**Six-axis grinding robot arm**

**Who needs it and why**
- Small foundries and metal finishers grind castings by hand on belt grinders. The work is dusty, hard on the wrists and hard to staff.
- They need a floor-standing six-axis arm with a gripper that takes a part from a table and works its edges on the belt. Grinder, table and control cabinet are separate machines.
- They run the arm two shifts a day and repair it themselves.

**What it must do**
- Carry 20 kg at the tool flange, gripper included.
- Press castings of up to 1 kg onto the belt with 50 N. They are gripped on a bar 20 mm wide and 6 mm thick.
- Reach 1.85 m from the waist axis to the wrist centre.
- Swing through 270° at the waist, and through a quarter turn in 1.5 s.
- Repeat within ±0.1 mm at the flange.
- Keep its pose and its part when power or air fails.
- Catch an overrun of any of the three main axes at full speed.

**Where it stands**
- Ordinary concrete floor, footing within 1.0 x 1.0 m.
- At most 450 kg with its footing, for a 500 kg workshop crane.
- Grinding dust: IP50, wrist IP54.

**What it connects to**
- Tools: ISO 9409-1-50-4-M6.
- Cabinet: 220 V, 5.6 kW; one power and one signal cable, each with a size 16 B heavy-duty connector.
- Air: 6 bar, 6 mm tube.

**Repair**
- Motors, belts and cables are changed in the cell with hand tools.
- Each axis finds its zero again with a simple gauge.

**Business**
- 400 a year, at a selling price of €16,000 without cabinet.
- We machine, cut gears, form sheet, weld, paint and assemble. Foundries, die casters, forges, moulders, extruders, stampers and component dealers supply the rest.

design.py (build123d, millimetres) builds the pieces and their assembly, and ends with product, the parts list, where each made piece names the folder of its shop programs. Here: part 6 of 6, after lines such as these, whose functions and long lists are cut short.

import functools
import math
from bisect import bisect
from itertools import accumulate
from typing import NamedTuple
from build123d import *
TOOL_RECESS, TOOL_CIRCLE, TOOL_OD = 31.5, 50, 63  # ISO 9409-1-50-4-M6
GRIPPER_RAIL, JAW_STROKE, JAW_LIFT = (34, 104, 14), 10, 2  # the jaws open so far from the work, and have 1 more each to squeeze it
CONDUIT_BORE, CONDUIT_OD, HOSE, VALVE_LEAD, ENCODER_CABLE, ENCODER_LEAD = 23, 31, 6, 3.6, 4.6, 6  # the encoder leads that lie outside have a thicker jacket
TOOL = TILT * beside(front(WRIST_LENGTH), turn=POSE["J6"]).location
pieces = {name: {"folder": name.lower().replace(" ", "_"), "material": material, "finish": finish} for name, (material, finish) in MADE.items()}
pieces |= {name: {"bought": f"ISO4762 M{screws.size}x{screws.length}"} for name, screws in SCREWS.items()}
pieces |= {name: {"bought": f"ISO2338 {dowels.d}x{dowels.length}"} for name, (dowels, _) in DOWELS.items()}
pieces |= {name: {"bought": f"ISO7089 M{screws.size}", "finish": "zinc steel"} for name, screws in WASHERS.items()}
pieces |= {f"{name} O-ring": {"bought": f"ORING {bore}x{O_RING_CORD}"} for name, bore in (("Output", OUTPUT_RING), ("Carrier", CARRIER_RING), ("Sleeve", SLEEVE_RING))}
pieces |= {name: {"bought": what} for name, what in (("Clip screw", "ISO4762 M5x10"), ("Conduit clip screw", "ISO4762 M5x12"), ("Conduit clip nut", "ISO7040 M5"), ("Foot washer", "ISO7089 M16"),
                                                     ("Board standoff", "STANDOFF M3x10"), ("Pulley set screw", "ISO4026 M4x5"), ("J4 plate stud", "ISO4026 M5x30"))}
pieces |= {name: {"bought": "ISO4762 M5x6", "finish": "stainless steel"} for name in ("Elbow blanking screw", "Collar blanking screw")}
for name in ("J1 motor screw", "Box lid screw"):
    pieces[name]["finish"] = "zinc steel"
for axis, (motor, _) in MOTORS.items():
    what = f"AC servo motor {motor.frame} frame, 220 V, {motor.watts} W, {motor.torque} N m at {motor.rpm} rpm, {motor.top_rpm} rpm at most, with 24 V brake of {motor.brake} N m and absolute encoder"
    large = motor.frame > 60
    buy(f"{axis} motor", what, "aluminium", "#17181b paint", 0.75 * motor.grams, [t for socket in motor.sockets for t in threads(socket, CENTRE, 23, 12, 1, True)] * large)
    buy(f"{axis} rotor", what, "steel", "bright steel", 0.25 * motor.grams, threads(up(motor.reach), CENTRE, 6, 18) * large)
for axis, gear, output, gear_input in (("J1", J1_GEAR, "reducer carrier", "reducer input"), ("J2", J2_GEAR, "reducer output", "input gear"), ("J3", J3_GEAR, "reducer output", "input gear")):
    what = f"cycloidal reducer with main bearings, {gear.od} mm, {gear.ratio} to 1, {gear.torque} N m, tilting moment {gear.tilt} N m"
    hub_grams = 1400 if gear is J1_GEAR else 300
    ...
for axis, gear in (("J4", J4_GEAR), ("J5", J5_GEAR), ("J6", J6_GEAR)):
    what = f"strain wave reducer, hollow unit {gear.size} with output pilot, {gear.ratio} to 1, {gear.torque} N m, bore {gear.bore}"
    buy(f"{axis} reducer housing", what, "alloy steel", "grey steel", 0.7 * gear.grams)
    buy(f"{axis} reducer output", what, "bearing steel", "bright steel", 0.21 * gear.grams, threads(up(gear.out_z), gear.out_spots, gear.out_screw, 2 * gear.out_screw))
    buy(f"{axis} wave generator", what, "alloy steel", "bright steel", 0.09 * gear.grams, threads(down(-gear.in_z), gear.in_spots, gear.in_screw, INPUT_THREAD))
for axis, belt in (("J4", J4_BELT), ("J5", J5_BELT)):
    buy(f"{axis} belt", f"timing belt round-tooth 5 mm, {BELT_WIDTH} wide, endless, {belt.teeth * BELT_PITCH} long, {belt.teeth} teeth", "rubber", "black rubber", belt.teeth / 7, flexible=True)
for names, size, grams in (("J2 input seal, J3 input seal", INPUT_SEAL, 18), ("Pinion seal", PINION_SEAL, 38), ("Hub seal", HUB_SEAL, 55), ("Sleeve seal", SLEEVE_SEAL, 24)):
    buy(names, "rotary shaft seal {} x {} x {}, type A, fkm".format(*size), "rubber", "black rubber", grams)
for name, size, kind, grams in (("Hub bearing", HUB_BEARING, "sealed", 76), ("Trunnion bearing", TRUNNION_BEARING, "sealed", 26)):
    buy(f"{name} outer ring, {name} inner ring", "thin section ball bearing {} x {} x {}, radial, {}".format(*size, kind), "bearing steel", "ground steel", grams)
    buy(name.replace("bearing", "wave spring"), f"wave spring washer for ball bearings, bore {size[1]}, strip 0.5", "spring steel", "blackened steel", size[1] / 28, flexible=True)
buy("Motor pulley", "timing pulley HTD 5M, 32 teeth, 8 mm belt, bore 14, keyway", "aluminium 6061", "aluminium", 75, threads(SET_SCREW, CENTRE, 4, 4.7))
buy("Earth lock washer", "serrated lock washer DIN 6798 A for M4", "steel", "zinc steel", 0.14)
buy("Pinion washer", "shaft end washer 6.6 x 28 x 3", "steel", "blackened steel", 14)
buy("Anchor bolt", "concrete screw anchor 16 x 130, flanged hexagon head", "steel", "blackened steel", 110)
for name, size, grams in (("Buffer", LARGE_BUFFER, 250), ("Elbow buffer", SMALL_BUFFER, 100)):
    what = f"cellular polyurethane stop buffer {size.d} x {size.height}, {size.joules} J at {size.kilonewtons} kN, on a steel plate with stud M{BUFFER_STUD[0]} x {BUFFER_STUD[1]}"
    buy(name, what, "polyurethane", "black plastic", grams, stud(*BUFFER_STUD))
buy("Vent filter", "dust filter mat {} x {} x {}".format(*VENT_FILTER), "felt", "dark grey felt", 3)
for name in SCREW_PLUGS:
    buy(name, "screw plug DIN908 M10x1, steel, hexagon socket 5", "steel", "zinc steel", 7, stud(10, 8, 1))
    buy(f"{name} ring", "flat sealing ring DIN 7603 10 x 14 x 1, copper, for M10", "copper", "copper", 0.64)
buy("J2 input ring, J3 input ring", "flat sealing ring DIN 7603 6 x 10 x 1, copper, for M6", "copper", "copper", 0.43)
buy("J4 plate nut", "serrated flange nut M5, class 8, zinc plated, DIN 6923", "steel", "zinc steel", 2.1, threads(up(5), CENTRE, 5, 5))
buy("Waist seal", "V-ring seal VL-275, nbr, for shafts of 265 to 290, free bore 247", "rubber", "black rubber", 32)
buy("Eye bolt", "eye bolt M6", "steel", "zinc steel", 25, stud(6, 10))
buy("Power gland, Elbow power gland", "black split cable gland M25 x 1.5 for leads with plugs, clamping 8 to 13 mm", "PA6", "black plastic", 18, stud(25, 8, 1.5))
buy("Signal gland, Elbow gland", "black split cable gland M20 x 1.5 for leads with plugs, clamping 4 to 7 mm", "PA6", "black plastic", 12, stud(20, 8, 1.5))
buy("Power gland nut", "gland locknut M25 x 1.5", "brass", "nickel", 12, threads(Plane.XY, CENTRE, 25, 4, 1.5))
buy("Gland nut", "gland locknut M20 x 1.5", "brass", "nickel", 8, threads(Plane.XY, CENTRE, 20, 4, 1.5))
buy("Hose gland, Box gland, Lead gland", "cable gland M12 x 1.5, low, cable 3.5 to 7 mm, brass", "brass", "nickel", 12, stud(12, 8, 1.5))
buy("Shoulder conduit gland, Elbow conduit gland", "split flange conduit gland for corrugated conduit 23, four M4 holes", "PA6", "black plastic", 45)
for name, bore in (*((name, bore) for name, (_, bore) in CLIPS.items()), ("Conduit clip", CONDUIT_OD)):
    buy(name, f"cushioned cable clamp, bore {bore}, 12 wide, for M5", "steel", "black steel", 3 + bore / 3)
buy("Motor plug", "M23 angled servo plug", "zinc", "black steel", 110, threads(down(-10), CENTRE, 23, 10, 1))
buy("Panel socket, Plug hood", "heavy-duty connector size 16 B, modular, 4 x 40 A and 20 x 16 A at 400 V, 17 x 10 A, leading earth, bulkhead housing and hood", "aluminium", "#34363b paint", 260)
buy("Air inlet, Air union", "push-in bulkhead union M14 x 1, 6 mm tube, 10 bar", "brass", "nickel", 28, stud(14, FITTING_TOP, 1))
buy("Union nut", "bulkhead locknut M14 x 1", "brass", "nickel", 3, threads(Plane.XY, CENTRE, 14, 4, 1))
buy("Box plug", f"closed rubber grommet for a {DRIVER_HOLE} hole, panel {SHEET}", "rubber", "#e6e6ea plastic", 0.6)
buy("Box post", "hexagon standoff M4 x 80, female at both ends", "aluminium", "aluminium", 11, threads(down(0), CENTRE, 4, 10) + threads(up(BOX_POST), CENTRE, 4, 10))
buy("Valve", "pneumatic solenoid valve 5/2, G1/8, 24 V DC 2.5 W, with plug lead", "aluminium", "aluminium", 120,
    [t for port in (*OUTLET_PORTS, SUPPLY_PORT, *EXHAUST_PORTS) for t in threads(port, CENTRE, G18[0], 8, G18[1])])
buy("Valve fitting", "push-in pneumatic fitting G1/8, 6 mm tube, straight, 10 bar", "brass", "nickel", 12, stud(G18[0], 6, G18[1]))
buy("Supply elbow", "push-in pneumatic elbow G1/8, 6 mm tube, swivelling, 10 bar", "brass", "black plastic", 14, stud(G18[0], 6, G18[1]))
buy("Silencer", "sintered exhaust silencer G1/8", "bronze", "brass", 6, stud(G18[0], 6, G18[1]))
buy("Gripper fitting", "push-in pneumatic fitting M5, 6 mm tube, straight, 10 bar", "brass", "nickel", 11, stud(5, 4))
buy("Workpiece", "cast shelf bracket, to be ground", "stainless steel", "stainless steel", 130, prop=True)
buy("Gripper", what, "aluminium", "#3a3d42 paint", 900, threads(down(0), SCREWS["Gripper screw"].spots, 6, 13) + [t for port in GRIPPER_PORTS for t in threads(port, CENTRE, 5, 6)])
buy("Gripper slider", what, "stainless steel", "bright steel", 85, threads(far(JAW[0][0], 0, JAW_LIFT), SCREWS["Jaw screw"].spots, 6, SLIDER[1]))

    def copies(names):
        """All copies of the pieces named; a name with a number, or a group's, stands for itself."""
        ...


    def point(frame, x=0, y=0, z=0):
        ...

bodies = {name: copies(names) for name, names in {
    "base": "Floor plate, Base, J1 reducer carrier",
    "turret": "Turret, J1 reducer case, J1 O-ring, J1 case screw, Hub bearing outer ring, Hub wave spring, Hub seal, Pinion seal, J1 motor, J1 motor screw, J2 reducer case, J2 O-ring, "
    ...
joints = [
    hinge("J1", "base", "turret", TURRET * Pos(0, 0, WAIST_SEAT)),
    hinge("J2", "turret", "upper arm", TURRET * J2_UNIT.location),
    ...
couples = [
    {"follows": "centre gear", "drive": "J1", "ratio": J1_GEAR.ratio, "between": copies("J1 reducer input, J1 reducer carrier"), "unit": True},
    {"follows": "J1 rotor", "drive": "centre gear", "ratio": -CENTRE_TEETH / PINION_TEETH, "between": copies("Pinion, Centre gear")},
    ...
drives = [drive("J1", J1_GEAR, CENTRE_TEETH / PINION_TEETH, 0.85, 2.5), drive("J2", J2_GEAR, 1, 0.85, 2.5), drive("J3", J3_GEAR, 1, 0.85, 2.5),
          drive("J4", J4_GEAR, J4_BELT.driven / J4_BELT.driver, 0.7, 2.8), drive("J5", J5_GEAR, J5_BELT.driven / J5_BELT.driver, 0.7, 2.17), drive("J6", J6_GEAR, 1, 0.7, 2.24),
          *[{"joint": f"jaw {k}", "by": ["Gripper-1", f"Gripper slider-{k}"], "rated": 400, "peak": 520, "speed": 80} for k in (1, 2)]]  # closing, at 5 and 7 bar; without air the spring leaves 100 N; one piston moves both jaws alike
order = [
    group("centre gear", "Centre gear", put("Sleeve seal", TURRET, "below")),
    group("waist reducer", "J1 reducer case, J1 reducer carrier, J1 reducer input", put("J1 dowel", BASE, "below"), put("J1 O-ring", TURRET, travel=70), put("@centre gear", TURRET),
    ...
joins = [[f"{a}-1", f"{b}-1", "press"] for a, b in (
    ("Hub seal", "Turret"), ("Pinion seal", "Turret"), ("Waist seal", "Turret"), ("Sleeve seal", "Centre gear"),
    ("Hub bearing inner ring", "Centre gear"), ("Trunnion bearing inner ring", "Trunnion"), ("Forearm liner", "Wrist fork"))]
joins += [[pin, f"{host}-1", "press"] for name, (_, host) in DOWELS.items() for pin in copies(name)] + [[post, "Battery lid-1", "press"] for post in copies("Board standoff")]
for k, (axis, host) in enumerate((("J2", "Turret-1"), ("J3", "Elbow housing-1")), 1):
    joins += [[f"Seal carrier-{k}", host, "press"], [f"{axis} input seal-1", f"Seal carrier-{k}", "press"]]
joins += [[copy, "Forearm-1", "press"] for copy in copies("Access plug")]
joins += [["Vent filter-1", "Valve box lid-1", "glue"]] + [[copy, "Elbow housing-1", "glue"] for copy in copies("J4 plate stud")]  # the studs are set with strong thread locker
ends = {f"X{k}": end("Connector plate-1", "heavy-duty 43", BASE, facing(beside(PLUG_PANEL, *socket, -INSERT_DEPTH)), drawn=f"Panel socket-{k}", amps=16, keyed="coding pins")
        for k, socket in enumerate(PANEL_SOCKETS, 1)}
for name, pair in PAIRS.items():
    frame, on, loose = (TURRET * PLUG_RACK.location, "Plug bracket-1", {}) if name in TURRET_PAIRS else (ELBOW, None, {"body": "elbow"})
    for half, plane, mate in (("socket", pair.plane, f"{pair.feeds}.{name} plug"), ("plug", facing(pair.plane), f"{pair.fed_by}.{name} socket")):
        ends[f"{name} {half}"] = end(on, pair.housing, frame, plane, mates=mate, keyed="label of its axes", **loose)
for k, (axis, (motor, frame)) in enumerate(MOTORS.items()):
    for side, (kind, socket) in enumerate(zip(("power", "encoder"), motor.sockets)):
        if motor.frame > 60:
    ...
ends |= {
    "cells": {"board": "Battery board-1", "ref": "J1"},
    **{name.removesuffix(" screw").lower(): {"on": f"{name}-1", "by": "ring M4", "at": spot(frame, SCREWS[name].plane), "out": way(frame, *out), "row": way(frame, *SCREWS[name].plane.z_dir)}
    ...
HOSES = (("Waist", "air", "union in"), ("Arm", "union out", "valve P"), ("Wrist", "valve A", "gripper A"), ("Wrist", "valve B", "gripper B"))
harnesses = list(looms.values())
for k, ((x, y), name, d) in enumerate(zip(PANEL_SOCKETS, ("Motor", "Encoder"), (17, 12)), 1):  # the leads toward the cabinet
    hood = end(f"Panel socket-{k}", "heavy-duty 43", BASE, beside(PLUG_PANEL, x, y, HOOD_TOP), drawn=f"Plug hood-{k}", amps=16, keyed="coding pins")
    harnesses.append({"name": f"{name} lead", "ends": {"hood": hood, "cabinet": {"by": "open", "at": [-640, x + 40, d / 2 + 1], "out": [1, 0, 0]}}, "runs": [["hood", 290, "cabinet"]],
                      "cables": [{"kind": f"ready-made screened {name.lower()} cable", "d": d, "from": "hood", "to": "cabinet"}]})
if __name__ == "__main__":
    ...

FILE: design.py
    product = {
        "name": "Six-axis grinding robot arm",
        "yearly": 400,
        "pieces": pieces, "bodies": bodies, "joins": joins, "joints": joints, "couples": couples, "drives": drives, "order": order, "harnesses": harnesses,
        # The ranges of J1 to J6 are the controller's; the buffers of J1 to J3 lie beyond them.
        "stops": [{"joint": f"jaw {k}", "at": JAW_STROKE, "between": [f"Gripper slider-{k}", "Gripper-1"]} for k in (1, 2)],
        "tools": [{"on": "Tool flange-1", "at": point(TOOL), "payload_kg": 20}],
        "stands": False, "mounted": copies("Floor plate, Anchor bolt"),
        "spec": {"grams": 230000 + 105000 + 3000, "volts": 220, "watts": 5600, "ip": 50,  # grams of arm, floor plate and gripper; the wrist is IP54
                 "mates": [["Tool flange-1", f"PCD {TOOL_CIRCLE}"]],
                 "flows": [{"of": "air", "bar": 6, "in": ends[start]["at"], "out": ends[finish]["at"], "bore": HOSE - 2} for _, start, finish in HOSES]},
        "show": [
            {"move": {"J1": -6, "J2": -4, "J3": 2, "J4": 45, "J5": 12, "J6": 180}, "seconds": 0.9},
            {"move": {"J1": 6, "J2": -2, "J3": -2, "J4": -35, "J5": 20, "J6": -180}, "seconds": 1.6},
            {"move": {"J1": -20, "J2": 26, "J3": -20, "J4": 0, "J5": -10, "J6": -90}, "seconds": 1.1},
            {"move": {"J1": -75, "J2": -30, "J3": 2, "J4": 10, "J5": 1}, "seconds": 1.7},
            {"move": {"jaw 1": JAW_STROKE, "jaw 2": JAW_STROKE}, "seconds": 0.3},
            {"move": {"jaw 1": 0, "jaw 2": 0}, "seconds": 0.3},
            {"move": {"J1": -40, "J2": -8, "J3": 28, "J4": 0, "J5": -30, "J6": 0}, "seconds": 1.2},
            {"move": {"J1": 0, "J2": 0, "J3": 0, "J5": 0}, "seconds": 1.1},
        ],
    }
